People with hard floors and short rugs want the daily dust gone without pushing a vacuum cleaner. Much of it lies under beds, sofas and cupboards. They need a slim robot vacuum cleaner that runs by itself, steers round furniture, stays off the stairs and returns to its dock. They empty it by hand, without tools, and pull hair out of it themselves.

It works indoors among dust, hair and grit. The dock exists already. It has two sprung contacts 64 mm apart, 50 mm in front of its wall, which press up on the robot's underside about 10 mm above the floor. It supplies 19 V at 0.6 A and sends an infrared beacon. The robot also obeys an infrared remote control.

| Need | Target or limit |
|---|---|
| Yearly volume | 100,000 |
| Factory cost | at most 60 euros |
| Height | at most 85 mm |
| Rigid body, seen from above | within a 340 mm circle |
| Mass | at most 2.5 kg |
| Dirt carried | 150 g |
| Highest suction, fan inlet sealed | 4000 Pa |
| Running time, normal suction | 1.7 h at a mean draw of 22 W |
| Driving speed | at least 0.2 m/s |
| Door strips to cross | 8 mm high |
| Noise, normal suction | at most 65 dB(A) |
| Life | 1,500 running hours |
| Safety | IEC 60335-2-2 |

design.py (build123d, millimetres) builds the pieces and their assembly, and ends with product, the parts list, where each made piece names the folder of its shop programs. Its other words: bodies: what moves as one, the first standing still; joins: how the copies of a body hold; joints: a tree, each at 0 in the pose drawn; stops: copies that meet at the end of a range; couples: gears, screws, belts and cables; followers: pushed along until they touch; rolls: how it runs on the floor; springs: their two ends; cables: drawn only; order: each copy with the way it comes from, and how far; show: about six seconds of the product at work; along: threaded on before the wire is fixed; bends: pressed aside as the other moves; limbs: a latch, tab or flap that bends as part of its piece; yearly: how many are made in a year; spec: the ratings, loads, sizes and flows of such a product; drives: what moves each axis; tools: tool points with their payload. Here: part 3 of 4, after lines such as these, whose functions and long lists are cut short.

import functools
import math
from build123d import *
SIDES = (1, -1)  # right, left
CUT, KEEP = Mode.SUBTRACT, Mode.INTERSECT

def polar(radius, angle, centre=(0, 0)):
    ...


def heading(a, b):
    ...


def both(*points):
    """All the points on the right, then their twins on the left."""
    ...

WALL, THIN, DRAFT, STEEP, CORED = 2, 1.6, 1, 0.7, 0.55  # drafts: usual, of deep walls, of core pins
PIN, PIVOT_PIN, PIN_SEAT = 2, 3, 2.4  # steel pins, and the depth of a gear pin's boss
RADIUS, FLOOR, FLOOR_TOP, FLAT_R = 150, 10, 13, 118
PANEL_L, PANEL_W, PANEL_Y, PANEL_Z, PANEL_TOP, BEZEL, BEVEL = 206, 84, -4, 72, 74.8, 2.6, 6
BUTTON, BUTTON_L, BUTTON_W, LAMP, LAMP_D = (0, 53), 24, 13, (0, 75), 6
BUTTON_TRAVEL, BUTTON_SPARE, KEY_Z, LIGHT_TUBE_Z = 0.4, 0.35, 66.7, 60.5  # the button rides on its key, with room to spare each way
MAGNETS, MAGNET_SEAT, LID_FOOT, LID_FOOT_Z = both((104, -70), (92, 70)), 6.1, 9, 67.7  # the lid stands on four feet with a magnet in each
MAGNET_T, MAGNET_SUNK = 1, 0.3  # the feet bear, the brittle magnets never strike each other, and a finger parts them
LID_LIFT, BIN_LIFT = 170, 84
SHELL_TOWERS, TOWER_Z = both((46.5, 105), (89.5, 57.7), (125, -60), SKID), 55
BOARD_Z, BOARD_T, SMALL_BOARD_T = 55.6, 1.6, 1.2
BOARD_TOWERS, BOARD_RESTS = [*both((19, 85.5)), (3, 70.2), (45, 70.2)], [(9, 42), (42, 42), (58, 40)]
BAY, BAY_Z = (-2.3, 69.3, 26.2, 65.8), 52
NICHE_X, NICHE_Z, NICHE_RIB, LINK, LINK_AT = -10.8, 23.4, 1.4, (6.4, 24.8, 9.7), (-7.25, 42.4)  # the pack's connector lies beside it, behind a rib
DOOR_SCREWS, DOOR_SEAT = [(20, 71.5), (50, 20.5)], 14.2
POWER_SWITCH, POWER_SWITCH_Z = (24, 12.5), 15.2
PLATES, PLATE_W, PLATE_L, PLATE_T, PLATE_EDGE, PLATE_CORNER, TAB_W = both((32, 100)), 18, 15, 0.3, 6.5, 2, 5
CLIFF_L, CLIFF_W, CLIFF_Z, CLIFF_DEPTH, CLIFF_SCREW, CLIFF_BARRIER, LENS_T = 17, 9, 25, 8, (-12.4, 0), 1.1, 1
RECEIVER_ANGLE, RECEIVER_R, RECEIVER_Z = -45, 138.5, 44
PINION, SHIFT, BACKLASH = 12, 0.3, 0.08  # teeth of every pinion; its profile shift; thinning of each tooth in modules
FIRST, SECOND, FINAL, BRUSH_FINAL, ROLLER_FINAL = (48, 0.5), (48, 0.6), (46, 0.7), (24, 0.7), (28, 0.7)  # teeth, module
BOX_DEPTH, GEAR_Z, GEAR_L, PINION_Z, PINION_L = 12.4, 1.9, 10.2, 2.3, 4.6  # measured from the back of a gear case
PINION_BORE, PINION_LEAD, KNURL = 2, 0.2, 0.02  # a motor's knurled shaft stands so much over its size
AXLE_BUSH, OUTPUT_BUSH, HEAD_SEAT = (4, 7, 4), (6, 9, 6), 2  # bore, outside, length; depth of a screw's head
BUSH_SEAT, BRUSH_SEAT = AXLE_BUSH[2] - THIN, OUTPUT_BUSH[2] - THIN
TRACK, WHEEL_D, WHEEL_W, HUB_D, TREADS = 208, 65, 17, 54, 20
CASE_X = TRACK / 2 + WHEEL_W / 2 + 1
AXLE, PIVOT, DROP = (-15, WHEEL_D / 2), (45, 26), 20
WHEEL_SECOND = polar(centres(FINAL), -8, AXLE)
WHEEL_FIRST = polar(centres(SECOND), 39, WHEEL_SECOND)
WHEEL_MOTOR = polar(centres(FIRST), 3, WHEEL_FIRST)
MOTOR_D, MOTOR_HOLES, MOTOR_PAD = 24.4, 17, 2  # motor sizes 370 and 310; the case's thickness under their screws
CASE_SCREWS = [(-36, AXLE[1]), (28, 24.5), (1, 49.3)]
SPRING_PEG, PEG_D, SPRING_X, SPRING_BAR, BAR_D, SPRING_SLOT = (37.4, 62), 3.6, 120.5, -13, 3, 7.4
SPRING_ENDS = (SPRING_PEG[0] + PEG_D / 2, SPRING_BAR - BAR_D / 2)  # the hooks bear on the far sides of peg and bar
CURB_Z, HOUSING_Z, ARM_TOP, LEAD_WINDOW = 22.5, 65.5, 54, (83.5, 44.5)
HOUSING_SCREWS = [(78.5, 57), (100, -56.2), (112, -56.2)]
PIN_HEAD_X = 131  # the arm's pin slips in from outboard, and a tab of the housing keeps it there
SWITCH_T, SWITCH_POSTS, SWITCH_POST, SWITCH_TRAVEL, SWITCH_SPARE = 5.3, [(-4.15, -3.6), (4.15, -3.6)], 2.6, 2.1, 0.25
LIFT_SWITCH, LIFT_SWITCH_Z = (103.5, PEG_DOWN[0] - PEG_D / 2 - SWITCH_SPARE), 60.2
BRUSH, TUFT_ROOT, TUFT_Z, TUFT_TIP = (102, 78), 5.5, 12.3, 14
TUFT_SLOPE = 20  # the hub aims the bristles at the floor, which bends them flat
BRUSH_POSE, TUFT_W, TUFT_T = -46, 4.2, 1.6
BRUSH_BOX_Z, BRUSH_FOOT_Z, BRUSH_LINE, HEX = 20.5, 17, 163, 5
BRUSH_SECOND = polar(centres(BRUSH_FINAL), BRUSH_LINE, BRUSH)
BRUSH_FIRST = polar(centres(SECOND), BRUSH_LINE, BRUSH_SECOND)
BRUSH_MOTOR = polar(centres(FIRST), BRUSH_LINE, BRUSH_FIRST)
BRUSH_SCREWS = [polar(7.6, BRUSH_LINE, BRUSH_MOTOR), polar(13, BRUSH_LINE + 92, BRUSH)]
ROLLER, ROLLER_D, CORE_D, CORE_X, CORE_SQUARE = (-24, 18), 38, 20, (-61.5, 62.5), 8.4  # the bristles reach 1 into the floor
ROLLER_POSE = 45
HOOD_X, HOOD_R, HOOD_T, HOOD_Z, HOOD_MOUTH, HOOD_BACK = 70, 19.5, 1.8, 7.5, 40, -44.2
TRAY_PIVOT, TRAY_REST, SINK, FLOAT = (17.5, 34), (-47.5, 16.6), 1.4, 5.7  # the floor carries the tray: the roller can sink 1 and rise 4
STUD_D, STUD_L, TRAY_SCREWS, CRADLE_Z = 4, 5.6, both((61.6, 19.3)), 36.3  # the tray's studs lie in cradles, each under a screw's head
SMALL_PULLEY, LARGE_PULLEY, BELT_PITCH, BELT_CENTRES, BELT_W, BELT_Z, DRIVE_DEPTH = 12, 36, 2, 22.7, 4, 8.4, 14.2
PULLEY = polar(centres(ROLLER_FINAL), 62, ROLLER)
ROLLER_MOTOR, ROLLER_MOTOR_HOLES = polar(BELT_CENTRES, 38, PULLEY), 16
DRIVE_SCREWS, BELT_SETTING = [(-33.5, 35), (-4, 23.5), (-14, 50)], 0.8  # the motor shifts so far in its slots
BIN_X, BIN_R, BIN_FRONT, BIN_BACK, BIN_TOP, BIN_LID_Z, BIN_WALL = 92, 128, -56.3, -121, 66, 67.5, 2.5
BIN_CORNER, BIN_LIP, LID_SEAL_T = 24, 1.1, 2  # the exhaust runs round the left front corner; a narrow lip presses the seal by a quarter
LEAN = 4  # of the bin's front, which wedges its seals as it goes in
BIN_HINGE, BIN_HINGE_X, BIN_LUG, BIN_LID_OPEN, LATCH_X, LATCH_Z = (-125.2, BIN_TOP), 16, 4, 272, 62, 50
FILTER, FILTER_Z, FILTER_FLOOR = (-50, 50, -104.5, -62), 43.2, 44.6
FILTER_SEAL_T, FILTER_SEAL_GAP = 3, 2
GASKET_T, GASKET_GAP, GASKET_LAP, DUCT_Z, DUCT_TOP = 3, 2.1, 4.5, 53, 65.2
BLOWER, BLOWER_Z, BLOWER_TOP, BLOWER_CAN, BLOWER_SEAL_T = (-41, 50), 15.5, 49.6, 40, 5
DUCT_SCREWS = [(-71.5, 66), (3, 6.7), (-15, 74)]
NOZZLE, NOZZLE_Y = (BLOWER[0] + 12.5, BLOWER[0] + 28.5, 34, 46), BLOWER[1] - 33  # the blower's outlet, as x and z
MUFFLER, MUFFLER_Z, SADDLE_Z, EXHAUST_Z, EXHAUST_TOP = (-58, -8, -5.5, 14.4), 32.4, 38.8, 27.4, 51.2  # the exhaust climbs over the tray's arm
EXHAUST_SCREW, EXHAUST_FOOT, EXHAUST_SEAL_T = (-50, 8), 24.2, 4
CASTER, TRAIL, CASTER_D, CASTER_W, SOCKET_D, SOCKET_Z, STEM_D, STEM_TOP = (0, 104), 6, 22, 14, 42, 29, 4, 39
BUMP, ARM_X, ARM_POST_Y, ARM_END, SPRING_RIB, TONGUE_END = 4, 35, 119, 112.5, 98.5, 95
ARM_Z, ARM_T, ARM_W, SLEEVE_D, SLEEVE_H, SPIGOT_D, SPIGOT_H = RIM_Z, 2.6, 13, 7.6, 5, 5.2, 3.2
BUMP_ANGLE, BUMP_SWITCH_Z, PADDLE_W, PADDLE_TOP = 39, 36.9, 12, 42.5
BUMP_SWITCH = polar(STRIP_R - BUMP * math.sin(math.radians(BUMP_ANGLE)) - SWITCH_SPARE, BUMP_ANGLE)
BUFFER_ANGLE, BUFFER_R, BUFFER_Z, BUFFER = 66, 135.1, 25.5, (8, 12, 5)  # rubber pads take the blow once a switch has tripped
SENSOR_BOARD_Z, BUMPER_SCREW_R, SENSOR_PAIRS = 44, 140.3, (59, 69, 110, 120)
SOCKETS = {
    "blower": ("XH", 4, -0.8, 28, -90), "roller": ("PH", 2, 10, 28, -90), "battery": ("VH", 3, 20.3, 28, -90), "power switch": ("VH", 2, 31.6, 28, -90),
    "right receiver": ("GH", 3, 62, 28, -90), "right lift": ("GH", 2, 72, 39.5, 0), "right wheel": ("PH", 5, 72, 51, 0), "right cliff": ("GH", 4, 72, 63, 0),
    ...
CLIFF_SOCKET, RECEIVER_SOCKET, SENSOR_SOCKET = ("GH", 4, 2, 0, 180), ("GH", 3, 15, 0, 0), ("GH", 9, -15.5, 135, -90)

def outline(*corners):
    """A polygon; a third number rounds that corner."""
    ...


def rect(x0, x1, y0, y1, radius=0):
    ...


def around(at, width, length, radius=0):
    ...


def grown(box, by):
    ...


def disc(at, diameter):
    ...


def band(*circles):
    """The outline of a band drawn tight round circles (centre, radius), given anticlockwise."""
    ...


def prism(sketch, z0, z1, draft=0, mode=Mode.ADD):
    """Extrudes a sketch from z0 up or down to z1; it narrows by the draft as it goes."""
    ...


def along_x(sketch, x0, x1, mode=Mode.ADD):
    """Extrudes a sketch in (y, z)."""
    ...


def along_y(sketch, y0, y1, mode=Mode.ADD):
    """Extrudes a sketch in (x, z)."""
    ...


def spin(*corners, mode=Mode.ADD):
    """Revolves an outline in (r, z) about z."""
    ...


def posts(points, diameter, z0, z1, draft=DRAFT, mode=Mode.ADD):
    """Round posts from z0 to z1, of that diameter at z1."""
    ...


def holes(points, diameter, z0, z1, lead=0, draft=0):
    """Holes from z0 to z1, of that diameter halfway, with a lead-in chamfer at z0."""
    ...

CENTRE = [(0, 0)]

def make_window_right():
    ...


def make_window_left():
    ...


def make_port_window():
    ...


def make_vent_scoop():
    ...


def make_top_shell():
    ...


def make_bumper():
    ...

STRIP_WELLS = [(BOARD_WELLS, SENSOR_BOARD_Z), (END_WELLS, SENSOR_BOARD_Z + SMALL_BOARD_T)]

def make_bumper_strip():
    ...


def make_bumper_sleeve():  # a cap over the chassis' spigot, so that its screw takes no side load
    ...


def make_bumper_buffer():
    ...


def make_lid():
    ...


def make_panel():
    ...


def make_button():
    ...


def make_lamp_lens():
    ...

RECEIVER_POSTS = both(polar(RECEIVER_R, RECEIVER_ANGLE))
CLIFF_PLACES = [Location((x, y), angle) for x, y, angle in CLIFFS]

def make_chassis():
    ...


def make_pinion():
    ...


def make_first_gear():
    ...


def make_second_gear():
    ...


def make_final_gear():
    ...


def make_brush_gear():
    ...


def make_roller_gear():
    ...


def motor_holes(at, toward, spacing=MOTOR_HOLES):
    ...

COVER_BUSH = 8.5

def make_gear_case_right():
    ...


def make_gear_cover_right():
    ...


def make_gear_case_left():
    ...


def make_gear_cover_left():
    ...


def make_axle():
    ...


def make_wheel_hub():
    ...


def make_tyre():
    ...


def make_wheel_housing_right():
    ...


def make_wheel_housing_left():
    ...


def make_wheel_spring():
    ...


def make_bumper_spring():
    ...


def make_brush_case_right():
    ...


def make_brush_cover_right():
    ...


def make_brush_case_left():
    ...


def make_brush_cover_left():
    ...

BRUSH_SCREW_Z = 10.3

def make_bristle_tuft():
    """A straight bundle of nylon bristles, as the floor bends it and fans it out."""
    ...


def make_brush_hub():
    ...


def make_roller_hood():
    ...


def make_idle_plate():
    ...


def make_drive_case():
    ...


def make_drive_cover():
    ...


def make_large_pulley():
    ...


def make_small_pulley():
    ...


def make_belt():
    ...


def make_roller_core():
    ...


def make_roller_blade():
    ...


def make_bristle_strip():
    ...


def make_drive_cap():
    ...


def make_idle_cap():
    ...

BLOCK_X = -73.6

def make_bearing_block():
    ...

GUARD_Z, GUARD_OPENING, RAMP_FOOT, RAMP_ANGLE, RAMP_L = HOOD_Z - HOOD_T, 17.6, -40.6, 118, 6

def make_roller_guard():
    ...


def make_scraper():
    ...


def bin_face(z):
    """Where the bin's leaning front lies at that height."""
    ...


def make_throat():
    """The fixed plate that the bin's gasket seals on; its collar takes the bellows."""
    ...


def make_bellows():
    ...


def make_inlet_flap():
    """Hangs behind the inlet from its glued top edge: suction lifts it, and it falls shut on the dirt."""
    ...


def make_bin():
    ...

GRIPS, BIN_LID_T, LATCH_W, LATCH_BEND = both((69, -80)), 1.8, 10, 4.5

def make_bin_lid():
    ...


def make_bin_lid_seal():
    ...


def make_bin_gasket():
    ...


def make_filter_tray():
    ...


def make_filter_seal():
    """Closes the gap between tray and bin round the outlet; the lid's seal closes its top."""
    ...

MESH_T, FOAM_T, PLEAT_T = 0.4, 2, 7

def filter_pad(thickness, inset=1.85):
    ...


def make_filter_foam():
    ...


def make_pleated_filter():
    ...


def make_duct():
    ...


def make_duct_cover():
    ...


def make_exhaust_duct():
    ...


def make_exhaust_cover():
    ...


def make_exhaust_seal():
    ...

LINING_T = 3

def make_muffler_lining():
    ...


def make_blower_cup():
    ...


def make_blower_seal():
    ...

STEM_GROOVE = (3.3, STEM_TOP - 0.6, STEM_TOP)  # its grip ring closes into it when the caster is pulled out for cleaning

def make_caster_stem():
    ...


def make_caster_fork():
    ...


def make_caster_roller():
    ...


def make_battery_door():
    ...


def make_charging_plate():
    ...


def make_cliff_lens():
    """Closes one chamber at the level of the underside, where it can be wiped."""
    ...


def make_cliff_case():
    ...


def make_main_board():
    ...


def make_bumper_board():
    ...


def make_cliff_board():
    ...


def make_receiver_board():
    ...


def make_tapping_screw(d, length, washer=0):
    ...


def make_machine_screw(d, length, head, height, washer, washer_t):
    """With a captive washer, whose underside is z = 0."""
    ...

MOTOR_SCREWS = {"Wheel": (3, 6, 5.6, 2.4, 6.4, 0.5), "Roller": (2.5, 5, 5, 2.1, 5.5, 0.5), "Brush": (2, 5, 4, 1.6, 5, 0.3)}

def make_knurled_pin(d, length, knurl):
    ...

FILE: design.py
def make_headed_pin(d, length, head):
    with BuildPart() as part:
        spin((0, -length), (0.35 * d, -length), (d / 2, 0.8 - length), (d / 2, 0), (head / 2, 0), (head / 2, 0.7), (head / 2 - 0.3, 1), (0, 1))
    return part.part


def make_bush(bore, outside, length):
    with BuildPart() as part:
        spin((bore / 2, 0), (outside / 2 - 0.2, 0), (outside / 2, 0.2), (outside / 2, length - 0.2), (outside / 2 - 0.2, length), (bore / 2, length))
    return part.part


def make_magnet():
    with BuildPart() as part:
        spin((0, 0), (2.85, 0), (3, 0.2), (3, MAGNET_T - 0.2), (2.85, MAGNET_T), (0, MAGNET_T))
    return part.part


def make_grip_ring(bore, wire):
    with BuildPart() as part:
        with BuildSketch(Plane.XZ):
            add(disc(((bore + wire) / 2, 0), wire))
        revolve(axis=Axis.Z, revolution_arc=300)
    return part.part


# Motors: diameter, length, pilot, shaft, screw, spacing of the screws. The shaft points along +z from the front face.
WHEEL_CAN, BRUSH_CAN, ROLLER_CAN = (MOTOR_D, 31, 6.4, 2, 3, MOTOR_HOLES), (MOTOR_D, 18.5, 6.4, 2, 2, MOTOR_HOLES), (27.7, 38, 8, 2.3, 2.5, ROLLER_MOTOR_HOLES)
MOTOR_THREAD = 4


def make_motor(diameter, length, pilot, shaft, screw, spacing, encoder=False):
    with BuildPart() as part:
        spin((0, 1.5), (pilot / 2, 1.5), (pilot / 2, 0), (diameter / 2, 0, 1), (diameter / 2, 2 - length), (diameter / 2 - 0.4, 2 - length), (diameter / 2 - 0.4, -length), (0, -length))
        if encoder:  # its board, with a Hall sensor
            posts(CENTRE, diameter - 2, -length, -length - 1.2, 0)
            with PolarLocations(8, 1, start_angle=135):
                prism(around((0, 0), 1.6, 4), -length - 1.2, -length - 4.2)
        else:  # solder tags
            with PolarLocations(diameter / 2 - 3, 2):
                prism(around((0, 0), 0.5, 2), -length, -length - 2)
        holes(CENTRE, shaft + 0.06, 1.5, -length - 1.2)
        holes([(0, side * spacing / 2) for side in SIDES], screw, 0, -MOTOR_THREAD)
    return part.part


def make_motor_shaft(can, reach, encoder=False):
    length, shaft = can[1], can[3]
    with BuildPart() as part:
        posts(CENTRE, shaft, -length - (4 if encoder else 1), reach, 0)
        posts(CENTRE, shaft + KNURL, reach - PINION_L, reach, 0)
        if encoder:  # its magnet
            posts(CENTRE, 12, -length - 1.5, -length - 4, 0)
        else:  # its thrust washer
            posts(CENTRE, shaft + 2, -length - 0.2, -length - 1, 0)
    return part.part


def make_blower():
    scroll = BLOWER_TOP - 19
    with BuildPart() as part:
        spin((0, BLOWER_Z), (BLOWER_CAN / 2, BLOWER_Z), (BLOWER_CAN / 2, scroll), (30, scroll, 2), (30, BLOWER_TOP, 2), (16, BLOWER_TOP), (16, BLOWER_TOP + 2), (0, BLOWER_TOP + 2))
        along_y(Pos(-BLOWER[0], 0) * rect(*grown(NOZZLE, 1.5)), NOZZLE_Y - BLOWER[1], 0)
        holes(CENTRE, 57, scroll + 1.5, BLOWER_TOP - 1.5)
        holes(CENTRE, 29, BLOWER_TOP - 2, BLOWER_TOP + 3)
        along_y(Pos(-BLOWER[0], 0) * rect(*NOZZLE), NOZZLE_Y - BLOWER[1], 0, CUT)
        holes(CENTRE, 3.06, scroll + 2, BLOWER_Z + 2)
    return part.part


def make_impeller():
    low, high = BLOWER_TOP - 16.5, BLOWER_TOP - 2.5
    with BuildPart() as part:
        spin((0, BLOWER_Z + 2.1), (1.5, BLOWER_Z + 2.1), (1.5, low), (25, low), (25, low + 1), (6, low + 1), (2, low + 7), (0, low + 7))
        spin((14, high), (14, high - 1), (25, high - 1), (25, high))
        with PolarLocations(0, 9):
            prism(band((polar(14.8, 0), 0.5), (polar(24.4, 42), 0.5)), low + 1, high - 1)
    return part.part


PACK = (70, 38)


def make_battery():
    length, side = PACK
    with BuildPart() as part:
        along_x(rect(-side / 2, side / 2, 0, side, 9.4), -length / 2, length / 2)
        chamfer(part.faces().filter_by(Plane.YZ).edges(), 1)
    return part.part


def make_battery_connector():
    """Plug and socket, latched together."""
    width, length, height = LINK
    with BuildPart() as part:
        prism(around((1, 0), width - 2, length), 0, height)
        prism(around((0, 2), width, 10), height / 2 - 2, height / 2 + 2)
    return part.part


def make_battery_pad():
    with BuildPart() as part:
        prism(around((0, 0), 48, 18, 3), 0, 1.5)
    return part.part


def make_rocker_switch():
    with BuildPart() as part:
        prism(around((0, 0), 21, 15), 0, 2)
        along_y(outline((-8.3, 2), (8.3, 2), (8.3, 5.1), (-8.3, 3.1)), -5, 5)
        prism(around((0, 0), 19, 12.7), 0, -11)
        with GridLocations(7, 0, 2, 1):
            prism(around((0, 0), 0.8, 4.8), -11, -17.1)
    return part.part


def make_microswitch():
    """It lies on the side that has its posts; the plunger leaves the face y = 0 toward +y."""
    with BuildPart() as part:
        prism(rect(-6.65, 6.65, -6.5, 0), 0, SWITCH_T)
        with GridLocations(5.08, 0, 3, 1):
            prism(rect(-0.45, 0.45, -9.5, -6.5), 2.45, 2.85)
        prism(rect(-1.05, 1.05, -1.6 - SWITCH_TRAVEL, 0), 1.35, SWITCH_T - 1.35, mode=CUT)
        posts(SWITCH_POSTS, SWITCH_POST, 0, -2, 0)
    return part.part


def make_switch_plunger():
    with BuildPart() as part:
        prism(rect(-1, 1, -1.6, SWITCH_TRAVEL, 0.4), 1.4, SWITCH_T - 1.4)
    return part.part


KEY_H = KEY_Z - BOARD_Z - BOARD_T


def make_tact_switch():
    with BuildPart() as part:
        prism(around((0, 0), 6, 6), 0, 3.4)
        holes(CENTRE, 3.6, 3.4, 2 - BUTTON_TRAVEL)
    return part.part


def make_tact_plunger():
    with BuildPart() as part:
        posts(CENTRE, 3.5, 2, KEY_H, 0)
    return part.part


SERIES = {"VH": (3.96, 0, 15, 8.5), "XH": (2.5, 2.4, 11.5, 6.1), "PH": (2, 1.9, 7.6, 4.8), "GH": (1.25, 3.25, 4.1, 4.25)}  # JST: pitch, width beyond the ways, depth, height
PLUG = 2  # how far a plug stands out of its socket


@functools.cache
def make_socket(series, ways):
    """A side-entry socket with its plug; the mouth is at x = 0 and faces +x."""
    pitch, extra, depth, height = SERIES[series]
    width = pitch * ways + extra
    with BuildPart() as part:
        prism(rect(-depth, 0, -width / 2, width / 2), 0, height)
        prism(rect(0, PLUG, -width / 2 + 0.7, width / 2 - 0.7), 0.5, height - 0.7)
        prism(rect(0, PLUG, -0.8, 0.8), height - 0.7, height)
    return part.part


# ---- Places

X, Y, Z = (1, 0, 0), (0, 1, 0), (0, 0, 1)
DOWN = (0, 0, -1)
BAY_MIDDLE = ((BAY[0] + BAY[1]) / 2, (BAY[2] + BAY[3]) / 2)


def across(x, at, way=1, turn=0):
    """On an axis along x through (y, z); the piece's z points that way."""
    return Plane((x, *at), x_dir=(0, *polar(1, turn)), z_dir=(way, 0, 0)).location


def upright(at, z, way=1, turn=0):
    return Plane((*at, z), x_dir=(*polar(1, turn), 0), z_dir=(0, 0, way)).location


def in_arms(points, depth, way=1, turn=0):
    """In the right gear case, then in the left one."""
    return [across(side * (CASE_X + depth), at, side * way, turn) for side in SIDES for at in points]


def in_brushes(points, depth, way=1, turn=0):
    return [upright((side * x, y), BRUSH_BOX_Z + depth, way, 90 + side * (turn - 90)) for side in SIDES for x, y in points]


def pinion_turn(wheel_at, wheel, wheel_turn, pinion_at):
    """How a pinion stands when its teeth lie in the wheel's gaps."""
    line = heading(wheel_at, pinion_at)
    return line + 180 + 180 / PINION - (wheel_turn - line) * wheel[0] / PINION


def train(output, final, turn, second, first, motor):
    """How the second gear, the first gear and the motor's pinion stand."""
    second_turn = pinion_turn(output, final, turn, second)
    first_turn = pinion_turn(second, SECOND, second_turn, first)
    return second_turn, first_turn, pinion_turn(first, FIRST, first_turn, motor)


def on_bin_front(ahead):
    """Parallel to the bin's leaning front and so far ahead of it; the piece's z points back."""
    return Location((0, bin_face(0), 0), (90 - LEAN, 0, 0)) * Pos(0, 0, -ahead)


def socket_place(socket, board_top, board=Location()):
    return board * upright(socket[2:4], board_top, turn=socket[4])


BUMP_PLACES = [upright(at, BUMP_SWITCH_Z, turn=heading((0, 0), at) - 90) for at in both(BUMP_SWITCH)]
RECEIVER_PLACES = [upright(at, RECEIVER_Z, turn=heading((0, 0), at) + 90) for at in RECEIVER_POSTS]
CLIFF_BOARD_PLACES = [Pos(0, 0, CLIFF_Z + 1.2) * place for place in CLIFF_PLACES]
MAIN_SOCKETS = {name: socket_place(socket, BOARD_Z + BOARD_T) for name, socket in SOCKETS.items()}
CLIFF_SOCKETS = [socket_place(CLIFF_SOCKET, SMALL_BOARD_T, place) for place in CLIFF_BOARD_PLACES]
RECEIVER_SOCKETS = [socket_place(RECEIVER_SOCKET, SMALL_BOARD_T, place) for place in RECEIVER_PLACES]
SENSOR_SOCKET_PLACE = socket_place(SENSOR_SOCKET, SENSOR_BOARD_Z + SMALL_BOARD_T)


def main_sockets(series, ways):
    return [name for name, socket in SOCKETS.items() if socket[:2] == (series, ways)]


if __name__ == "__main__":
    wheel_turns = train(AXLE, FINAL, 0, WHEEL_SECOND, WHEEL_FIRST, WHEEL_MOTOR)
    brush_turns = train(BRUSH, BRUSH_FINAL, BRUSH_POSE, BRUSH_SECOND, BRUSH_FIRST, BRUSH_MOTOR)
    wheel_line, brush_line, roller_line = heading(WHEEL_MOTOR, WHEEL_FIRST), BRUSH_LINE, heading(ROLLER_MOTOR, PULLEY)
    brushes = in_brushes([BRUSH], -BRUSH_BOX_Z, turn=BRUSH_POSE)
    lift_switches = [upright(at, LIFT_SWITCH_Z, -1, 180) for at in both(LIFT_SWITCH)]
    buffers = [Location(polar(BUFFER_R, angle), angle) * Location((0, 0, FLOOR), (0, 89.5, 0)) * Pos(FLOOR - BUFFER_Z, 0) for angle in (BUFFER_ANGLE, 180 - BUFFER_ANGLE)]
    scraper_top = polar(RAMP_L - 0.2, RAMP_ANGLE, (RAMP_FOOT, GUARD_Z))
    origin, lid_of_box = (0, 0), BOX_DEPTH + THIN

    window_right, window_left, magnet = make_window_right(), make_window_left(), make_magnet()
    pinion, first_gear, second_gear, final_gear, brush_gear = make_pinion(), make_first_gear(), make_second_gear(), make_final_gear(), make_brush_gear()
    axle, wheel_hub, tyre, wheel_spring, bumper_spring = make_axle(), make_wheel_hub(), make_tyre(), make_wheel_spring(), make_bumper_spring()
    wheel_motor, wheel_rotor = make_motor(*WHEEL_CAN, encoder=True), make_motor_shaft(WHEEL_CAN, PINION_Z + PINION_L, encoder=True)
    brush_motor, brush_rotor = make_motor(*BRUSH_CAN), make_motor_shaft(BRUSH_CAN, lid_of_box - PINION_Z)
    brush_hub, tuft, blade, bristles = make_brush_hub(), make_bristle_tuft(), make_roller_blade(), make_bristle_strip()
    microswitch, plunger, sleeve, plate = make_microswitch(), make_switch_plunger(), make_bumper_sleeve(), make_charging_plate()
    cliff_case, cliff_lens, cliff_board, receiver_board, buffer = make_cliff_case(), make_cliff_lens(), make_cliff_board(), make_receiver_board(), make_bumper_buffer()
    small_bush, large_bush = make_bush(*AXLE_BUSH), make_bush(*OUTPUT_BUSH)
    gear_pin, hinge_pin, pivot_pin = make_knurled_pin(PIN, 16, 3.8), make_knurled_pin(PIN, 8, 3.8), make_headed_pin(PIVOT_PIN, 40, 5)
    screw, long_screw, washer_screw = make_tapping_screw(2.9, 9.5), make_tapping_screw(2.9, 13), make_tapping_screw(2.9, 8, 9)
    small_screw, small_short_screw = (make_tapping_screw(2.2, length) for length in (9.5, 6.5))
    m3, m2_5, m2 = (make_machine_screw(*sizes) for sizes in MOTOR_SCREWS.values())

    assembly = Compound(children=[
        Location() * make_chassis(),  # Chassis-1
        Location() * make_top_shell(),  # Top shell-1
        Location() * make_vent_scoop(),  # Vent scoop-1
        *[Rot(0, 0, angle) * window_right for angle in (0, 180)],  # Window right
        *[Rot(0, 0, angle) * window_left for angle in (0, 180)],  # Window left
        *[upright(at, TOWER_Z - WALL, -1) * screw for at in SHELL_TOWERS],  # Shell screw
        Location() * make_lid(),  # Lid-1
        Location() * make_panel(),  # Panel-1
        Location() * make_button(),  # Button-1

        Location(LAMP) * make_lamp_lens(),  # Lamp lens-1
        *[upright(at, z) * magnet for z in (LID_FOOT_Z - MAGNET_SUNK - MAGNET_T, LID_FOOT_Z + MAGNET_SUNK) for at in MAGNETS],  # Magnet
        Location() * make_bumper(),  # Bumper-1
        Location() * make_port_window(),  # Port window-1
        Location() * make_bumper_strip(),  # Bumper strip-1
        *[upright(at, top - THIN, -1) * small_screw for points, top in STRIP_WELLS for at in points],  # Bumper screw
        *[upright(at, ARM_Z - 0.1) * sleeve for at in both((ARM_X, ARM_POST_Y))],  # Bumper sleeve
        *[upright(at, ARM_Z - 0.1 + SLEEVE_H) * screw for at in both((ARM_X, ARM_POST_Y))],  # Sleeve screw
        *[Location((side * ARM_X, ARM_END, ARM_Z + ARM_T / 2), (90, 0, 0)) * bumper_spring for side in SIDES],  # Bumper spring
        *[place * buffer for place in buffers],  # Bumper buffer
        *[place * microswitch for place in BUMP_PLACES],  # Bump switch
        *[place * plunger for place in BUMP_PLACES],  # Bump plunger
        across(CASE_X, origin) * make_gear_case_right(),  # Gear case right-1
        across(-CASE_X, origin) * make_gear_case_left(),  # Gear case left-1
        across(CASE_X, origin) * make_gear_cover_right(),  # Gear cover right-1
        across(-CASE_X, origin) * make_gear_cover_left(),  # Gear cover left-1
        *[place * small_short_screw for place in in_arms(CASE_SCREWS, lid_of_box - HEAD_SEAT)],  # Gear case screw
        *[place * wheel_motor for place in in_arms([WHEEL_MOTOR], 0, turn=wheel_line)],  # Wheel motor
        *[place * wheel_rotor for place in in_arms([WHEEL_MOTOR], 0)],  # Wheel motor rotor
        *[place * m3 for place in in_arms(motor_holes(WHEEL_MOTOR, WHEEL_FIRST), MOTOR_PAD)],  # Wheel motor screw
        *[place * pinion for place in in_arms([WHEEL_MOTOR], PINION_Z, turn=wheel_turns[2]) + in_brushes([BRUSH_MOTOR], PINION_Z + PINION_L, -1, brush_turns[2])],  # Pinion
        *[place * first_gear for place in in_arms([WHEEL_FIRST], GEAR_Z, turn=wheel_turns[1]) + in_brushes([BRUSH_FIRST], GEAR_Z, turn=brush_turns[1])],  # First gear
        *[place * second_gear for place in in_arms([WHEEL_SECOND], GEAR_Z, turn=wheel_turns[0]) + in_brushes([BRUSH_SECOND], GEAR_Z, turn=brush_turns[0])],  # Second gear
        *[place * gear_pin for place in in_arms([WHEEL_FIRST, WHEEL_SECOND], -PIN_SEAT) + in_brushes([BRUSH_FIRST, BRUSH_SECOND], -PIN_SEAT)],  # Gear pin
        *[place * final_gear for place in in_arms([AXLE], GEAR_Z)],  # Final gear
        *[place * axle for place in in_arms([AXLE], 0)],  # Axle
        *[place * small_bush for place in in_arms([AXLE], -BUSH_SEAT) + in_arms([AXLE], COVER_BUSH)],  # Axle bush
        *[across(side * TRACK / 2, AXLE, side) * wheel_hub for side in SIDES],  # Wheel hub
        *[across(side * TRACK / 2, AXLE, side) * tyre for side in SIDES],  # Tyre
        *[across(side * PIN_HEAD_X, PIVOT, side) * pivot_pin for side in SIDES],  # Arm pin
        *[Location((side * SPRING_X, SPRING_ENDS[0], SPRING_PEG[1]), (90, 0, 0)) * wheel_spring for side in SIDES],  # Wheel spring
        Location() * make_wheel_housing_right(),  # Wheel housing right-1
        Location() * make_wheel_housing_left(),  # Wheel housing left-1
        *[upright(at, CURB_Z + WALL) * screw for at in both(*HOUSING_SCREWS)],  # Housing screw
        *[place * microswitch for place in lift_switches],  # Lift switch
        *[place * plunger for place in lift_switches],  # Lift plunger
        Pos(0, 0, BRUSH_BOX_Z) * make_brush_case_right(),  # Brush case right-1
        Pos(0, 0, BRUSH_BOX_Z) * make_brush_case_left(),  # Brush case left-1
        Pos(0, 0, BRUSH_BOX_Z) * make_brush_cover_right(),  # Brush cover right-1
        Pos(0, 0, BRUSH_BOX_Z) * make_brush_cover_left(),  # Brush cover left-1
        *[upright(at, BRUSH_FOOT_Z - WALL, -1) * long_screw for at in both(*BRUSH_SCREWS)],  # Brush case screw
        *[place * brush_motor for place in in_brushes([BRUSH_MOTOR], lid_of_box, -1, brush_line)],  # Brush motor
        *[place * brush_rotor for place in in_brushes([BRUSH_MOTOR], lid_of_box, -1)],  # Brush motor rotor
        *[place * m2 for place in in_brushes(motor_holes(BRUSH_MOTOR, BRUSH_FIRST), BOX_DEPTH, -1)],  # Brush motor screw
        *[place * brush_gear for place in in_brushes([BRUSH], GEAR_Z, turn=BRUSH_POSE)],  # Brush gear
        *[place * large_bush for place in in_brushes([BRUSH], -BRUSH_SEAT) + [across(HOOD_X + HOOD_T - OUTPUT_BUSH[2], ROLLER)]],  # Output bush
        *[place * brush_hub for place in brushes],  # Brush hub
        *[place * Rot(0, 0, 120 * k) * tuft for place in brushes for k in range(3)],  # Bristle tuft
        *[upright(at, BRUSH_SCREW_Z, -1) * small_short_screw for at in both(BRUSH)],  # Brush screw
        Location() * make_roller_hood(),  # Roller hood-1
        across(-HOOD_X, origin) * make_idle_plate(),  # Idle plate-1
        across(HOOD_X, origin) * make_drive_case(),  # Drive case-1
        across(HOOD_X, origin) * make_drive_cover(),  # Drive cover-1
        *[across(HOOD_X + DRIVE_DEPTH + THIN, at) * small_screw for at in DRIVE_SCREWS],  # Drive cover screw
        *[upright(at, CRADLE_Z) * washer_screw for at in TRAY_SCREWS],  # Tray screw
        across(HOOD_X, ROLLER_MOTOR, turn=roller_line) * make_motor(*ROLLER_CAN),  # Roller motor-1
        across(HOOD_X, ROLLER_MOTOR) * make_motor_shaft(ROLLER_CAN, DRIVE_DEPTH - 0.6),  # Roller motor rotor-1
        *[across(HOOD_X + HOOD_T, at) * m2_5 for at in motor_holes(ROLLER_MOTOR, PULLEY, ROLLER_MOTOR_HOLES)],  # Roller motor screw
        across(HOOD_X, ROLLER_MOTOR) * make_small_pulley(),  # Small pulley-1
        across(HOOD_X, PULLEY, turn=pinion_turn(ROLLER, ROLLER_FINAL, ROLLER_POSE, PULLEY)) * make_large_pulley(),  # Large pulley-1
        across(HOOD_X - PIN_SEAT, PULLEY) * make_knurled_pin(PIN, 18, 3.8),  # Pulley pin-1
        across(HOOD_X, origin) * make_belt(),  # Belt-1
        across(HOOD_X + HOOD_T + 0.3, ROLLER, turn=ROLLER_POSE) * make_roller_gear(),  # Roller gear-1
        across(0, ROLLER, turn=ROLLER_POSE) * make_roller_core(),  # Roller core-1
        *[across(0, ROLLER, turn=ROLLER_POSE + angle) * blade for angle in (0, 180)],  # Roller blade
        *[across(0, ROLLER, turn=ROLLER_POSE + angle) * bristles for angle in (90, 270)],  # Bristle strip
        across(CORE_X[1], ROLLER, turn=ROLLER_POSE) * make_drive_cap(),  # Drive cap-1
        across(CORE_X[0], ROLLER, -1, ROLLER_POSE) * make_idle_cap(),  # Idle cap-1
        across(CORE_X[0] + 9, ROLLER, -1) * make_knurled_pin(PIVOT_PIN, 20, 8),  # Roller pin-1
        across(BLOCK_X, origin) * make_bearing_block(),  # Bearing block-1
        Location() * make_roller_guard(),  # Roller guard-1
        Plane((0, *scraper_top), x_dir=(0, *polar(-1, RAMP_ANGLE)), z_dir=(0, *polar(1, RAMP_ANGLE - 90))).location * make_scraper(),  # Scraper-1
        Plane.XZ.location * make_bellows(),  # Bellows-1
        Location() * make_throat(),  # Throat-1
        Location() * make_bin(),  # Bin-1
        Location() * make_bin_lid(),  # Bin lid-1
        *[across(side * (BIN_HINGE_X - BIN_LUG - 0.1), BIN_HINGE, side) * hinge_pin for side in SIDES],  # Bin pin
        Pos(0, 0, BIN_LID_Z - LID_SEAL_T) * make_bin_lid_seal(),  # Bin lid seal-1
        on_bin_front(GASKET_T) * make_bin_gasket(),  # Bin gasket-1
        on_bin_front(-BIN_WALL) * make_inlet_flap(),  # Inlet flap-1
        Location() * make_filter_tray(),  # Filter tray-1
        on_bin_front(FILTER_SEAL_T - FILTER_SEAL_GAP - BIN_WALL) * make_filter_seal(),  # Filter seal-1
        Pos(0, 0, FILTER_FLOOR) * filter_pad(MESH_T),  # Filter mesh-1
        Pos(0, 0, FILTER_FLOOR + MESH_T) * make_filter_foam(),  # Filter foam-1
        Pos(0, 0, FILTER_FLOOR + MESH_T + FOAM_T) * make_pleated_filter(),  # Pleated filter-1
        Location() * make_duct(),  # Duct-1
        Location() * make_duct_cover(),  # Duct cover-1
        *[upright(at, DUCT_Z + THIN) * screw for at in DUCT_SCREWS],  # Duct screw
        Location(BLOWER) * make_blower(),  # Blower-1
        Location(BLOWER) * make_impeller(),  # Impeller-1
        upright(BLOWER, FLOOR_TOP) * make_blower_cup(),  # Blower cup-1
        upright(BLOWER, (BLOWER_TOP + DUCT_Z - BLOWER_SEAL_T) / 2) * make_blower_seal(),  # Blower seal-1
        Location() * make_exhaust_duct(),  # Exhaust duct-1
        Location() * make_exhaust_cover(),  # Exhaust cover-1
        Location((0, MUFFLER[3], EXHAUST_TOP), (90 - DRAFT, 0, 0)) * Pos(0, -EXHAUST_TOP, -EXHAUST_SEAL_T) * make_exhaust_seal(),  # Exhaust seal-1
        Pos(0, 0, EXHAUST_TOP - LINING_T) * make_muffler_lining(),  # Muffler lining-1
        upright(EXHAUST_SCREW, EXHAUST_FOOT - WALL, -1) * screw,  # Exhaust screw-1
        Location(CASTER) * make_caster_fork(),  # Caster fork-1
        Location(CASTER) * make_caster_stem(),  # Caster stem-1
        upright(CASTER, STEM_GROOVE[1] + 0.3) * make_grip_ring(3.7, 0.4),  # Caster ring-1
        across(0, (CASTER[1] - TRAIL, CASTER_D / 2)) * make_caster_roller(),  # Caster roller-1
        across(10, (CASTER[1] - TRAIL, CASTER_D / 2), -1) * make_knurled_pin(PIN, 20, 2.6),  # Caster pin-1
        upright(BAY_MIDDLE, FLOOR_TOP) * make_battery(),  # Battery-1
        upright(BAY_MIDDLE, FLOOR_TOP + PACK[1]) * make_battery_pad(),  # Battery pad-1
        upright(LINK_AT, FLOOR_TOP) * make_battery_connector(),  # Battery connector-1
        Location() * make_battery_door(),  # Battery door-1
        *[upright(at, DOOR_SEAT - THIN, -1) * screw for at in DOOR_SCREWS],  # Door screw
        upright(POWER_SWITCH, POWER_SWITCH_Z, -1) * make_rocker_switch(),  # Power switch-1
        *[upright(at, FLOOR - PLATE_T) * plate for at in PLATES],  # Charging plate
        Pos(0, 0, BOARD_Z) * make_main_board(),  # Main board-1
        *[upright(at, BOARD_Z + BOARD_T) * screw for at in BOARD_TOWERS],  # Board screw
        Pos(0, 0, SENSOR_BOARD_Z) * make_bumper_board(),  # Bumper board-1
        upright(BUTTON, BOARD_Z + BOARD_T) * make_tact_switch(),  # Key switch-1
        upright(BUTTON, BOARD_Z + BOARD_T) * make_tact_plunger(),  # Key plunger-1
        *[Pos(0, 0, CLIFF_Z) * place * cliff_case for place in CLIFF_PLACES],  # Cliff case
        *[Pos(0, 0, CLIFF_Z - CLIFF_DEPTH) * place * Rot(0, 0, angle) * cliff_lens for place in CLIFF_PLACES for angle in (0, 180)],  # Cliff lens
        *[place * cliff_board for place in CLIFF_BOARD_PLACES],  # Cliff board
        *[place * Pos(*CLIFF_SCREW) * small_short_screw for place in CLIFF_BOARD_PLACES],  # Cliff screw
        *[place * receiver_board for place in RECEIVER_PLACES],  # Receiver board
        *[upright(at, RECEIVER_Z + SMALL_BOARD_T) * screw for at in RECEIVER_POSTS],  # Receiver screw
        *[MAIN_SOCKETS[name] * make_socket("PH", 2) for name in main_sockets("PH", 2)],  # Socket PH2
        MAIN_SOCKETS["blower"] * make_socket("XH", 4),  # Socket XH4-1
        MAIN_SOCKETS["battery"] * make_socket("VH", 3),  # Socket VH3-1
        MAIN_SOCKETS["power switch"] * make_socket("VH", 2),  # Socket VH2-1
        *[MAIN_SOCKETS[name] * make_socket("PH", 5) for name in main_sockets("PH", 5)],  # Socket PH5
        *[MAIN_SOCKETS[name] * make_socket("GH", 2) for name in main_sockets("GH", 2)],  # Socket GH2
        *[place * make_socket("GH", 3) for place in [MAIN_SOCKETS[name] for name in main_sockets("GH", 3)] + RECEIVER_SOCKETS],  # Socket GH3
        *[place * make_socket("GH", 4) for place in [MAIN_SOCKETS[name] for name in main_sockets("GH", 4)] + CLIFF_SOCKETS],  # Socket GH4
        *[place * make_socket("GH", 9) for place in (MAIN_SOCKETS["bumper"], SENSOR_SOCKET_PLACE)],  # Socket GH9
    ])


# ---- Product


def copies(name, *numbers):
    return [f"{name}-{n}" for n in numbers]


def ones(*names):
    return [f"{name}-1" for name in names]


def made(material, finish, *names, **more):
    return {name: {"folder": name.lower().replace(" ", "_"), "material": material, "finish": finish, **more} for name in names}


def bought(what, *names, **more):
    return {name: {"bought": what, **more} for name in names}


PITCH = {2: 0.4, 2.5: 0.45, 3: 0.5}


def motor(name, what, can, grams):
    screw, spacing = can[4:]
    threads = [{"male": False, "d": screw, "pitch": PITCH[screw], "from": [0, side * spacing / 2, 0], "to": [0, side * spacing / 2, -MOTOR_THREAD]} for side in SIDES]
    return {**bought(what, name, material="steel", finish="zinc steel", grams=grams - 1, threads=threads), **bought(what, f"{name} rotor", material="steel", finish="steel", grams=1)}


def hinge(name, on, at, axis, **more):
    return {"name": name, "type": "hinge", "on": on, "moves": name, "at": list(at), "axis": list(axis), **more}


def slide(name, on, at, axis, travel, **more):
    return {"name": name, "type": "slide", "on": on, "moves": name, "at": list(at), "axis": list(axis), "range": travel, **more}


def mesh(pinion_joint, wheel_joint, wheel, pinion_copy, wheel_copy):
    return {"follows": pinion_joint, "drive": wheel_joint, "ratio": -wheel[0] / PINION, "between": [pinion_copy, wheel_copy]}


def put(what, way=None, travel=70, **more):
    return {"put": what if isinstance(what, list) else [what], **({"from": list(way), "travel": travel} if way else {}), **more}


def group(name, *steps):
    return {"group": name, "steps": list(steps)}


BLACK, GEAR_WHITE, STEEL = "#232323 plastic", "white plastic", {"material": "steel", "finish": "nickel"}
MICROSWITCH = "long-stroke microswitch 13.3 x 6.5 x 5.3 12 V 2 A with posts and return spring, tripping after 0.8 mm of 2.1 mm"
KEY_SWITCH = "tactile switch 6 x 6 x 9.5 12 V 50 mA with return spring"
BLOWER_UNIT = "brushless vacuum blower motor 14.4 V 35 W 4000 Pa 28500 rpm with driver and ball bearings"
SOCKET_KINDS = sorted({socket[:2] for socket in SOCKETS.values()})
pieces = {
    **made("PC-ABS V0", BLACK, "Chassis", "Top shell", "Vent scoop", "Bumper", "Bumper strip", "Battery door", "Cliff case"),
    **made("PC-ABS V0", BLACK, "Gear case right", "Gear case left", "Gear cover right", "Gear cover left",
           "Wheel housing right", "Wheel housing left", "Brush case right", "Brush case left", "Brush cover right", "Brush cover left",
           "Roller hood", "Idle plate", "Drive case", "Drive cover", "Throat", "Duct", "Duct cover", "Exhaust duct", "Exhaust cover"),  # flame-retardant, since they lie beside motors and cells
    **made("PC-ABS", "#303030 plastic", "Lid"),
    **made("ABS", "grey plastic", "Roller guard", "Filter tray", "Bin lid"),
    **made("PC", "#383838 plastic", "Panel"),
    **made("PC", "#080808 plastic", "Window right", "Window left", "Port window", "Cliff lens"),  # passes infrared
    **made("PC", "#d9d2cb plastic", "Button"),
    **made("PC", GEAR_WHITE, "Lamp lens"),
    **made("PC", "clear", "Bin"),
    **made("acetal (POM)", GEAR_WHITE, "First gear", "Final gear", "Brush gear", "Roller gear", "Small pulley", "Bumper sleeve", "Bearing block", "Caster roller"),
    **made("PA6", "#e6dfc8 plastic", "Second gear", "Large pulley"),
    **made("PA6", BLACK, "Caster fork"),
    **made("PP", BLACK, "Wheel hub", "Brush hub", "Roller core", "Drive cap", "Idle cap"),
    **made("TPE", "dark grey rubber", "Tyre"),
    **made("silicone", "grey rubber", "Roller blade", "Blower cup"),
    **made("silicone", "black rubber", "Bellows"),  # 30 Shore A
    **made("rubber EPDM", "black rubber", "Scraper", "Inlet flap", "Bumper buffer"),
    **made("foam", "dark grey foam", "Bin gasket", "Bin lid seal", "Filter seal", "Blower seal", "Exhaust seal", "Battery pad",
           "Filter foam", "Muffler lining"),  # seals have a smooth skin, filter and lining open cells
    **made("brass C360", "brass", "Pinion"),
    **made("brass C260", "nickel", "Charging plate", set=True),
    **made("cold-heading steel C10C", "nickel", "Axle", "Caster stem"),
    **made("stainless steel 304", "stainless steel", "Wheel spring", "Bumper spring"),
    **made("FR4", "green plastic", "Main board", "Bumper board", "Cliff board", "Receiver board"),
    **motor("Wheel motor", "DC motor RC-370 12 V 6 W 4900 rpm with knurled shaft and Hall encoder", WHEEL_CAN, 58),
    **motor("Brush motor", "DC motor RF-310 12 V 2 W 5100 rpm with knurled shaft", BRUSH_CAN, 28),
    **motor("Roller motor", "DC motor RS-385 14.4 V 12 W 8400 rpm with knurled shaft", ROLLER_CAN, 82),
    **bought(BLOWER_UNIT, "Blower", material="PBT", finish=BLACK, grams=130),
    **bought(BLOWER_UNIT, "Impeller", material="PBT", finish=GEAR_WHITE, grams=15),
    **bought("Li-ion battery pack 4 x 18650 14.4 V 2600 mAh with protection board and thermistor", "Battery", material="PVC", finish="blue plastic", grams=205),
    **bought("wire-to-wire connector Micro-Fit 3-way 8.5 A, plug and socket", "Battery connector", material="nylon", finish=BLACK, grams=1.5),
    **bought(MICROSWITCH, "Bump switch", "Lift switch", material="PBT", finish=BLACK, grams=0.5),
    **bought(MICROSWITCH, "Bump plunger", "Lift plunger", material="PBT", finish="red plastic", grams=0.05),
    **bought(KEY_SWITCH, "Key switch", material="PBT", finish=BLACK, grams=0.25),
    **bought(KEY_SWITCH, "Key plunger", material="PBT", finish=BLACK, grams=0.05),
    **bought("SWITCH rocker", "Power switch"),
    **bought("toothed belt GT2 96 x 4", "Belt", material="rubber", finish="black rubber", grams=0.5),
    **bought("nylon bristle tuft 80 mm", "Bristle tuft", material="nylon", finish="#141414 plastic", grams=0.5, flexible=True),
    **bought("nylon strip brush 124 mm", "Bristle strip", material="nylon", finish=BLACK, grams=2.5),
    **bought("polyester filter mesh 96 x 39", "Filter mesh", material="PET", finish=GEAR_WHITE, grams=0.4),
    **bought("pleated air filter E11 96 x 39 x 7 with a foam band round its frame", "Pleated filter", material="paper", finish="white paper", grams=6),
    **bought("sintered bronze bush 4 x 7 x 4", "Axle bush", material="bronze", finish="bronze", grams=0.7),
    **bought("sintered bronze bush 6 x 9 x 6", "Output bush", material="bronze", finish="bronze", grams=1.4),
    **bought("MAGNET 6x1", "Magnet"),
    **bought("round-wire grip ring clip 0.4 for a caster stem of 4", "Caster ring", material="spring steel", finish="blackened steel", grams=0.01, flexible=True),
    **bought("knurled pin 2 x 8", "Bin pin", **STEEL, grams=0.2),
    **bought("knurled pin 2 x 16, hardened and ground", "Gear pin", **STEEL, grams=0.4),
    **bought("knurled pin 2 x 18, hardened and ground", "Pulley pin", **STEEL, grams=0.45),
    **bought("knurled pin 2 x 20, hardened and ground", "Caster pin", **STEEL, grams=0.5),
    **bought("knurled pin 3 x 20, hardened and ground", "Roller pin", **STEEL, grams=1.1),
    **bought("headed pin ISO 2341 A 3 x 40", "Arm pin", **STEEL, grams=2.4),
    **bought("washer-head tapping screw 2.9 x 8", "Tray screw", **STEEL, grams=1, threads=[{"male": True, "d": 2.9, "pitch": -1.3, "from": [0, 0, 0], "to": [0, 0, -8]}]),
    **bought("TAPPING 2.9x9.5", "Shell screw", "Sleeve screw", "Housing screw", "Duct screw", "Exhaust screw", "Door screw", "Receiver screw", "Board screw"),
    **bought("TAPPING 2.9x13", "Brush case screw"),
    **bought("TAPPING 2.2x9.5", "Bumper screw", "Drive cover screw"),
    **bought("TAPPING 2.2x6.5", "Gear case screw", "Brush screw", "Cliff screw"),
    # A dry patch locks the motors' screws, which are drawn up lightly; liquid locker would craze the cases
    **{f"{name} motor screw": {"bought": f"pan-head screw M{d} x {length} with captive washer and nylon locking patch", **STEEL, "grams": round(d**3 / 35, 1),
                               "threads": [{"male": True, "d": d, "pitch": PITCH[d], "from": [0, 0, 0], "to": [0, 0, washer_t - length]}]}
       for name, (d, length, *_, washer_t) in MOTOR_SCREWS.items()},
    **{f"Socket {series}{ways}": {"bought": f"connector JST {series} {ways}-way side entry, with its plug", "material": "nylon", "finish": "#f0ead8 plastic", "grams": ways / 10} for series, ways in SOCKET_KINDS},
}

# Which socket is soldered to which board
main_board_sockets = [f"Socket {series}{ways}-{n + 1}" for series, ways in SOCKET_KINDS for n in range(len(main_sockets(series, ways)))]
cliff_sockets, receiver_sockets, sensor_socket = copies("Socket GH4", 4, 5, 6), copies("Socket GH3", 3, 4), "Socket GH9-2"

deck_magnets, lid_magnets = copies("Magnet", 1, 2, 3, 4), copies("Magnet", 5, 6, 7, 8)

bodies = {
    "frame": ["Chassis-1"],
    "bumper": [*ones("Bumper", "Bumper strip", "Bumper board", "Port window"), "Window right-2", "Window left-2", sensor_socket, *copies("Bumper screw", *range(1, 7))],
    "lid": [*ones("Lid", "Panel", "Lamp lens"), *lid_magnets],
    "button": ["Button-1"],
    "key": ["Key plunger-1"],
    "bin": ones("Bin", "Bin gasket", "Inlet flap", "Filter tray", "Filter seal", "Filter mesh", "Filter foam", "Pleated filter"),
    "bin lid": [*ones("Bin lid", "Bin lid seal"), *copies("Bin pin", 1, 2)],
    "tray": [*ones("Roller hood", "Idle plate", "Drive case", "Drive cover", "Roller motor", "Pulley pin", "Belt", "Bearing block", "Roller guard", "Scraper"),
             "Output bush-3", *copies("Drive cover screw", 1, 2, 3), *copies("Roller motor screw", 1, 2)],
    "roller": [*ones("Roller gear", "Roller core", "Drive cap", "Idle cap", "Roller pin"), *copies("Roller blade", 1, 2), *copies("Bristle strip", 1, 2)],
    "pulley": ["Large pulley-1"],
    "roller rotor": ones("Roller motor rotor", "Small pulley"),
    "impeller": ["Impeller-1"],
    "caster": ones("Caster fork", "Caster stem", "Caster ring", "Caster pin"),
    "caster roller": ["Caster roller-1"],
}
joints = [
    slide("bumper", "frame", (0, ARM_POST_Y, ARM_Z + 1), Y, [-BUMP, 0]),  # struck on a flank it yaws 1.3 degrees about the far sleeve, and trips that flank's switch at 0.7
    slide("lid", "frame", (0, 0, LID_FOOT_Z), Z, [0, LID_LIFT], comes_out=True, holds_by=[deck_magnets[0], lid_magnets[0]]),  # all four pairs hold it, and it tips before it lifts
    slide("button", "lid", (*BUTTON, PANEL_Z), Z, [-BUTTON_TRAVEL, BUTTON_SPARE], holds_by="hand"),  # the key's spring lifts it back
    slide("key", "frame", (*BUTTON, KEY_Z - 1), Z, [-BUTTON_TRAVEL, 0]),
    slide("bin", "frame", (0, -90, 30), Z, [0, BIN_LIFT], comes_out=True, holds_by="hand", after={"lid": LID_LIFT}),
    hinge("bin lid", "bin", (0, *BIN_HINGE), X, range=[0, BIN_LID_OPEN], holds_by="hand",  # its latches keep it shut; once they are bent aside it swings freely
          after={"lid": LID_LIFT, "bin": BIN_LIFT, "right latch": LATCH_BEND, "left latch": LATCH_BEND}),
    hinge("tray", "frame", (0, *TRAY_PIVOT), (-1, 0, 0), range=[-SINK, FLOAT], lifted=True, holds_by="load"),
    hinge("roller", "tray", (0, *ROLLER), X),
    hinge("pulley", "tray", (HOOD_X + 7, *PULLEY), X),
    hinge("roller rotor", "tray", (HOOD_X, *ROLLER_MOTOR), X),
    hinge("impeller", "frame", (*BLOWER, BLOWER_Z + 10), Z),
    hinge("caster", "frame", (*CASTER, SOCKET_Z + 5), Z),  # a firm pull also takes it out
    hinge("caster roller", "caster", (0, CASTER[1] - TRAIL, CASTER_D / 2), X),
]
# Welds are ultrasonic; their energy directors melt away and are left out
joins = [
    *[[f"Window {hand}-{n}", wall, "glue"] for hand in ("right", "left") for n, wall in ((1, "Top shell-1"), (2, "Bumper-1"))],
    ["Port window-1", "Bumper-1", "glue"], ["Vent scoop-1", "Top shell-1", "weld"], ["Panel-1", "Lid-1", "glue"], ["Lamp lens-1", "Lid-1", "glue"],
    *[[magnet, "Top shell-1", "glue"] for magnet in deck_magnets], *[[magnet, "Lid-1", "glue"] for magnet in lid_magnets],
    ["Idle plate-1", "Roller hood-1", "weld"], ["Drive case-1", "Roller hood-1", "weld"], ["Roller guard-1", "Roller hood-1", "snap"], ["Scraper-1", "Roller guard-1", "glue"],
    ["Output bush-3", "Drive case-1", "press"], ["Pulley pin-1", "Drive case-1", "press"], ["Small pulley-1", "Roller motor rotor-1", "press"],
    ["Drive cap-1", "Roller core-1", "weld"], ["Idle cap-1", "Roller core-1", "weld"], ["Roller pin-1", "Idle cap-1", "press"],
    ["Bin gasket-1", "Bin-1", "glue"], ["Bin lid seal-1", "Bin lid-1", "glue"], ["Filter seal-1", "Filter tray-1", "glue"], ["Duct cover-1", "Duct-1", "weld"],
    ["Bellows-1", "Throat-1", "glue"],  # with neutral-cure silicone adhesive on primed collars; its front cuff is bonded to the hood's collar as well, and moves with it
    ["Inlet flap-1", "Bin-1", "glue"], ["Exhaust cover-1", "Exhaust duct-1", "weld"], ["Exhaust seal-1", "Exhaust duct-1", "glue"], ["Muffler lining-1", "Exhaust cover-1", "glue"],
    ["Pleated filter-1", "Filter tray-1", "press"],
    ["Power switch-1", "Chassis-1", "press"],  # its own clips snap behind the floor
    ["Caster stem-1", "Caster fork-1", "press"], ["Caster pin-1", "Caster fork-1", "press"],
    ["Battery pad-1", "Battery-1", "glue"], ["Key switch-1", "Main board-1", "solder"],
    *[[socket, "Main board-1", "solder"] for socket in main_board_sockets],
    [sensor_socket, "Bumper board-1", "solder"],
    *[[socket, f"Receiver board-{n}", "solder"] for n, socket in enumerate(receiver_sockets, 1)],
    *[join for n, socket in enumerate(cliff_sockets, 1) for join in ([socket, f"Cliff board-{n}", "solder"], [f"Cliff board-{n}", f"Cliff case-{n}", "glue"])],
    *[[f"Cliff lens-{2 * n - k}", f"Cliff case-{n}", "glue"] for n in (1, 2, 3) for k in (0, 1)],
]
couples = [
    mesh("pulley", "roller", ROLLER_FINAL, "Large pulley-1", "Roller gear-1"),
    {"follows": "roller rotor", "drive": "pulley", "between": ones("Small pulley", "Large pulley"), "belt": "Belt-1"},
]
drives = [
    {"joint": "roller", "by": ones("Roller motor", "Roller motor rotor"), "rated": 0.05, "peak": 0.16, "speed": 7200},
    {"joint": "impeller", "by": ones("Blower", "Impeller"), "rated": 0.012, "peak": 0.03, "speed": 171000},  # top speed, with the mouth sealed; free flow loads it to its rated torque at 20,000 rpm
]
stops = [
    {"joint": "lid", "at": 0, "between": ones("Lid", "Top shell")}, {"joint": "bin lid", "at": BIN_LID_OPEN, "between": ones("Bin lid", "Bin")},
    {"joint": "tray", "at": -SINK, "between": ones("Idle plate", "Chassis")}, {"joint": "tray", "at": FLOAT, "between": ones("Roller hood", "Duct")},
    *[{"joint": "bumper", "at": end, "between": ones("Bumper strip", "Bumper sleeve")} for end in (-BUMP, 0)],
]
followers = [{"joint": "key", "between": ones("Key plunger", "Button"), "toward": 1}]
springs, sub_assemblies, wheel_steps, brush_steps = [], [], [], []

for n, side, hand in ((1, 1, "right"), (2, -1, "left")):
    mine = lambda *names: [f"{name}-{n}" for name in names]
    pair, trio = (2 * n - 1, 2 * n), (3 * n - 2, 3 * n - 1, 3 * n)
    case, cover, housing, brush_case, brush_cover = (f"{name} {hand}-1" for name in ("Gear case", "Gear cover", "Wheel housing", "Brush case", "Brush cover"))
    arm, wheel, brush, lift, bump = (f"{hand} {name}" for name in ("arm", "wheel", "brush", "lift switch", "bump switch"))
    wheel_gears, brush_gears = ([f"{name}-{k}" for name in ("Second gear", "First gear", "Pinion")] for k in (n, n + 2))
    wheel_pins, brush_pins = copies("Gear pin", *pair), copies("Gear pin", *(k + 4 for k in pair))
    case_bush, cover_bush = copies("Axle bush", n, n + 2)
    outboard, inboard, x = (side, 0, 0), (-side, 0, 0), side * CASE_X
    bodies |= {
        arm: [case, cover, *mine("Wheel motor"), case_bush, cover_bush, *wheel_pins, *copies("Gear case screw", *trio), *copies("Wheel motor screw", *pair)],
        wheel: mine("Axle", "Final gear", "Wheel hub", "Tyre"),
        brush: [*mine("Brush gear", "Brush hub", "Brush screw"), *copies("Bristle tuft", *trio)],
        lift: mine("Lift plunger"), bump: mine("Bump plunger"),
    }
    joints += [
        hinge(arm, "frame", (x, *PIVOT), X, range=[0, DROP], lifted=True, holds_by="load"),
        hinge(wheel, arm, (x, *AXLE), X),
        hinge(brush, "frame", (side * BRUSH[0], BRUSH[1], BRUSH_BOX_Z), Z),
        slide(lift, "frame", (side * LIFT_SWITCH[0], LIFT_SWITCH[1], LIFT_SWITCH_Z - SWITCH_T / 2), Y, [-SWITCH_TRAVEL, 0]),
        slide(bump, "frame", (side * BUMP_SWITCH[0], BUMP_SWITCH[1], BUMP_SWITCH_Z + SWITCH_T / 2), (*polar(1, 90 + side * (BUMP_ANGLE - 90)), 0), [-SWITCH_TRAVEL, 0]),
    ]
    for output, on, final, driven, gears, rotor, axes, axis in (
        (wheel, arm, FINAL, f"Final gear-{n}", wheel_gears, f"Wheel motor rotor-{n}", [(x + side * 6, *at) for at in (WHEEL_SECOND, WHEEL_FIRST, WHEEL_MOTOR)], X),
        (brush, "frame", BRUSH_FINAL, f"Brush gear-{n}", brush_gears, f"Brush motor rotor-{n}", [(side * u, v, BRUSH_BOX_Z + 6) for u, v in (BRUSH_SECOND, BRUSH_FIRST, BRUSH_MOTOR)], Z),
    ):
        stages = [f"{output} {name}" for name in ("second gear", "first gear", "rotor")]
        bodies |= dict(zip(stages, ([gears[0]], [gears[1]], [gears[2], rotor])))
        joints += [hinge(stage, on, at, axis) for stage, at in zip(stages, axes)]
        couples += map(mesh, stages, [output, *stages], (final, SECOND, FIRST), gears, [driven, *gears])
        joins.append([gears[2], rotor, "press"])
    drives += [
        {"joint": wheel, "by": mine("Wheel motor", "Wheel motor rotor"), "rated": 0.12, "peak": 0.5, "speed": 480},
        {"joint": brush, "by": mine("Brush motor", "Brush motor rotor"), "rated": 0.025, "peak": 0.1, "speed": 960},
    ]
    joins += [
        *[[part, case, "press"] for part in (case_bush, *wheel_pins)], [cover_bush, cover, "press"],
        *[[part, brush_case, "press"] for part in (f"Output bush-{n}", *brush_pins)],
        [*mine("Final gear", "Axle"), "press"], [*mine("Wheel hub", "Axle"), "press"], [*mine("Tyre", "Wheel hub"), "overmould"],
        *[[f"Brush hub-{n}", tuft, "overmould"] for tuft in copies("Bristle tuft", *trio)],
        [f"Bump switch-{n}", brush_cover, "glue"], [f"Lift switch-{n}", housing, "glue"], [f"Bumper buffer-{n}", "Chassis-1", "glue"],
        [f"Bin pin-{n}", "Bin lid-1", "press"], [f"Charging plate-{n}", "Chassis-1", "stake"],
    ]
    stops += [{"joint": arm, "at": end, "between": [case, housing]} for end in (0, DROP)]
    followers += [{"joint": lift, "between": [f"Lift plunger-{n}", case], "toward": 1}, {"joint": bump, "between": [f"Bump plunger-{n}", "Bumper strip-1"], "toward": 1}]
    springs += [
        {"copy": f"Wheel spring-{n}", "from": [arm, [side * SPRING_X, SPRING_ENDS[0], SPRING_PEG[1]]], "to": ["frame", [side * SPRING_X, SPRING_ENDS[1], SPRING_PEG[1]]]},
        {"copy": f"Bumper spring-{n}", "from": ["bumper", [side * ARM_X, ARM_END, ARM_Z + ARM_T / 2]], "to": ["frame", [side * ARM_X, SPRING_RIB, ARM_Z + ARM_T / 2]]},
    ]
    sub_assemblies += [
        group(f"{hand} tyre", put(mine("Wheel hub")), put(mine("Tyre"), in_place="poured")),  # moulded on
        group(f"{hand} gear cover", put(cover), put(cover_bush, inboard, 10)),
        group(arm, put(case), put([case_bush, *wheel_pins], outboard, 20), put(mine("Wheel motor", "Wheel motor rotor"), inboard, 25),
              put(copies("Wheel motor screw", *pair), outboard, 20), put(wheel_gears[2], outboard, 20), put(wheel_gears[1], outboard, 20),
              put(mine("Axle"), outboard, 35), put(mine("Final gear"), outboard, 20), put(wheel_gears[0], outboard, 20),
              put(f"@{hand} gear cover", outboard, 15), put(copies("Gear case screw", *trio), outboard, 15), put(f"@{hand} tyre", inboard, 40)),
        group(f"{hand} housing", put(housing), put(mine("Lift switch", "Lift plunger"), DOWN, 50)),
        group(f"{hand} brush cover", put(brush_cover), put(mine("Brush motor", "Brush motor rotor"), Z, 20),
              put(copies("Brush motor screw", *pair), DOWN, 20), put(brush_gears[2], DOWN, 20), put(mine("Bump switch", "Bump plunger"), Z, 10)),
        group(f"{hand} brush drive", put(brush_case), put([f"Output bush-{n}", *brush_pins], Z, 25), put(mine("Brush gear"), Z, 35),
              put(brush_gears[1], Z, 20), put(brush_gears[0], Z, 20), put(f"@{hand} brush cover", Z, 20)),
        # The tufts lie in the mould first, and the hub is shot round them
        group(brush, put(mine("Brush hub")), *[put(tuft, (*polar(1, 90 + side * (BRUSH_POSE - 90) + 120 * k), -math.tan(math.radians(TUFT_SLOPE))), 15)
                                               for k, tuft in enumerate(copies("Bristle tuft", *trio))]),
    ]
    wheel_steps += [
        put(f"@{arm}", Z), put(mine("Arm pin"), outboard, 45), put(f"@{hand} housing", Z), put(copies("Housing screw", *trio), Z, 50), put(mine("Wheel spring"), Z, 15),
        put(f"@{hand} brush drive", Z), put(copies("Brush case screw", *pair), DOWN, 25),
    ]
    brush_steps += [put(f"@{brush}", DOWN, 20), put(mine("Brush screw"), DOWN, 15)]

LEFT, BACK = (-1, 0, 0), (0, -1, 0)
order = [
    *sub_assemblies,
    group("tray", put("Roller hood-1"), put("Idle plate-1", LEFT, 10), put("Drive case-1", X, 15), put(["Output bush-3", "Pulley pin-1"], X, 25),
          put(ones("Roller motor", "Roller motor rotor"), LEFT, 20), put(copies("Roller motor screw", 1, 2), X, 20), put("Roller gear-1", X, 30),
          put("Large pulley-1", X, 20), put("Belt-1", X, 10), put("Small pulley-1", X, 10), put("Drive cover-1", X, 15), put(copies("Drive cover screw", 1, 2, 3), X, 15),
          put("Bellows-1", BACK, 10), put("Throat-1", BACK, 10)),
    group("roller", put("Roller core-1"), put([*copies("Roller blade", 1, 2), *copies("Bristle strip", 1, 2)], X, 130), put("Drive cap-1", X, 15),
          put("Idle cap-1", LEFT, 15), put("Roller pin-1", LEFT, 15), put("Bearing block-1", LEFT, 15)),
    group("guard", put("Roller guard-1"), put("Scraper-1", Z, 20)),
    group("caster", put("Caster fork-1"), put("Caster stem-1", DOWN, 40), put("Caster ring-1", Z, 5), put("Caster roller-1", DOWN, 25), put("Caster pin-1", X, 25)),
    group("duct", put("Duct-1"), put("Duct cover-1", Z, 10)),
    group("exhaust cover", put("Exhaust cover-1"), put("Muffler lining-1", DOWN, 10)),
    group("exhaust", put("Exhaust duct-1"), put("@exhaust cover", Z, 10), put("Exhaust seal-1", Y, 10)),
    group("battery", put("Battery-1"), put("Battery pad-1", Z, 10)),
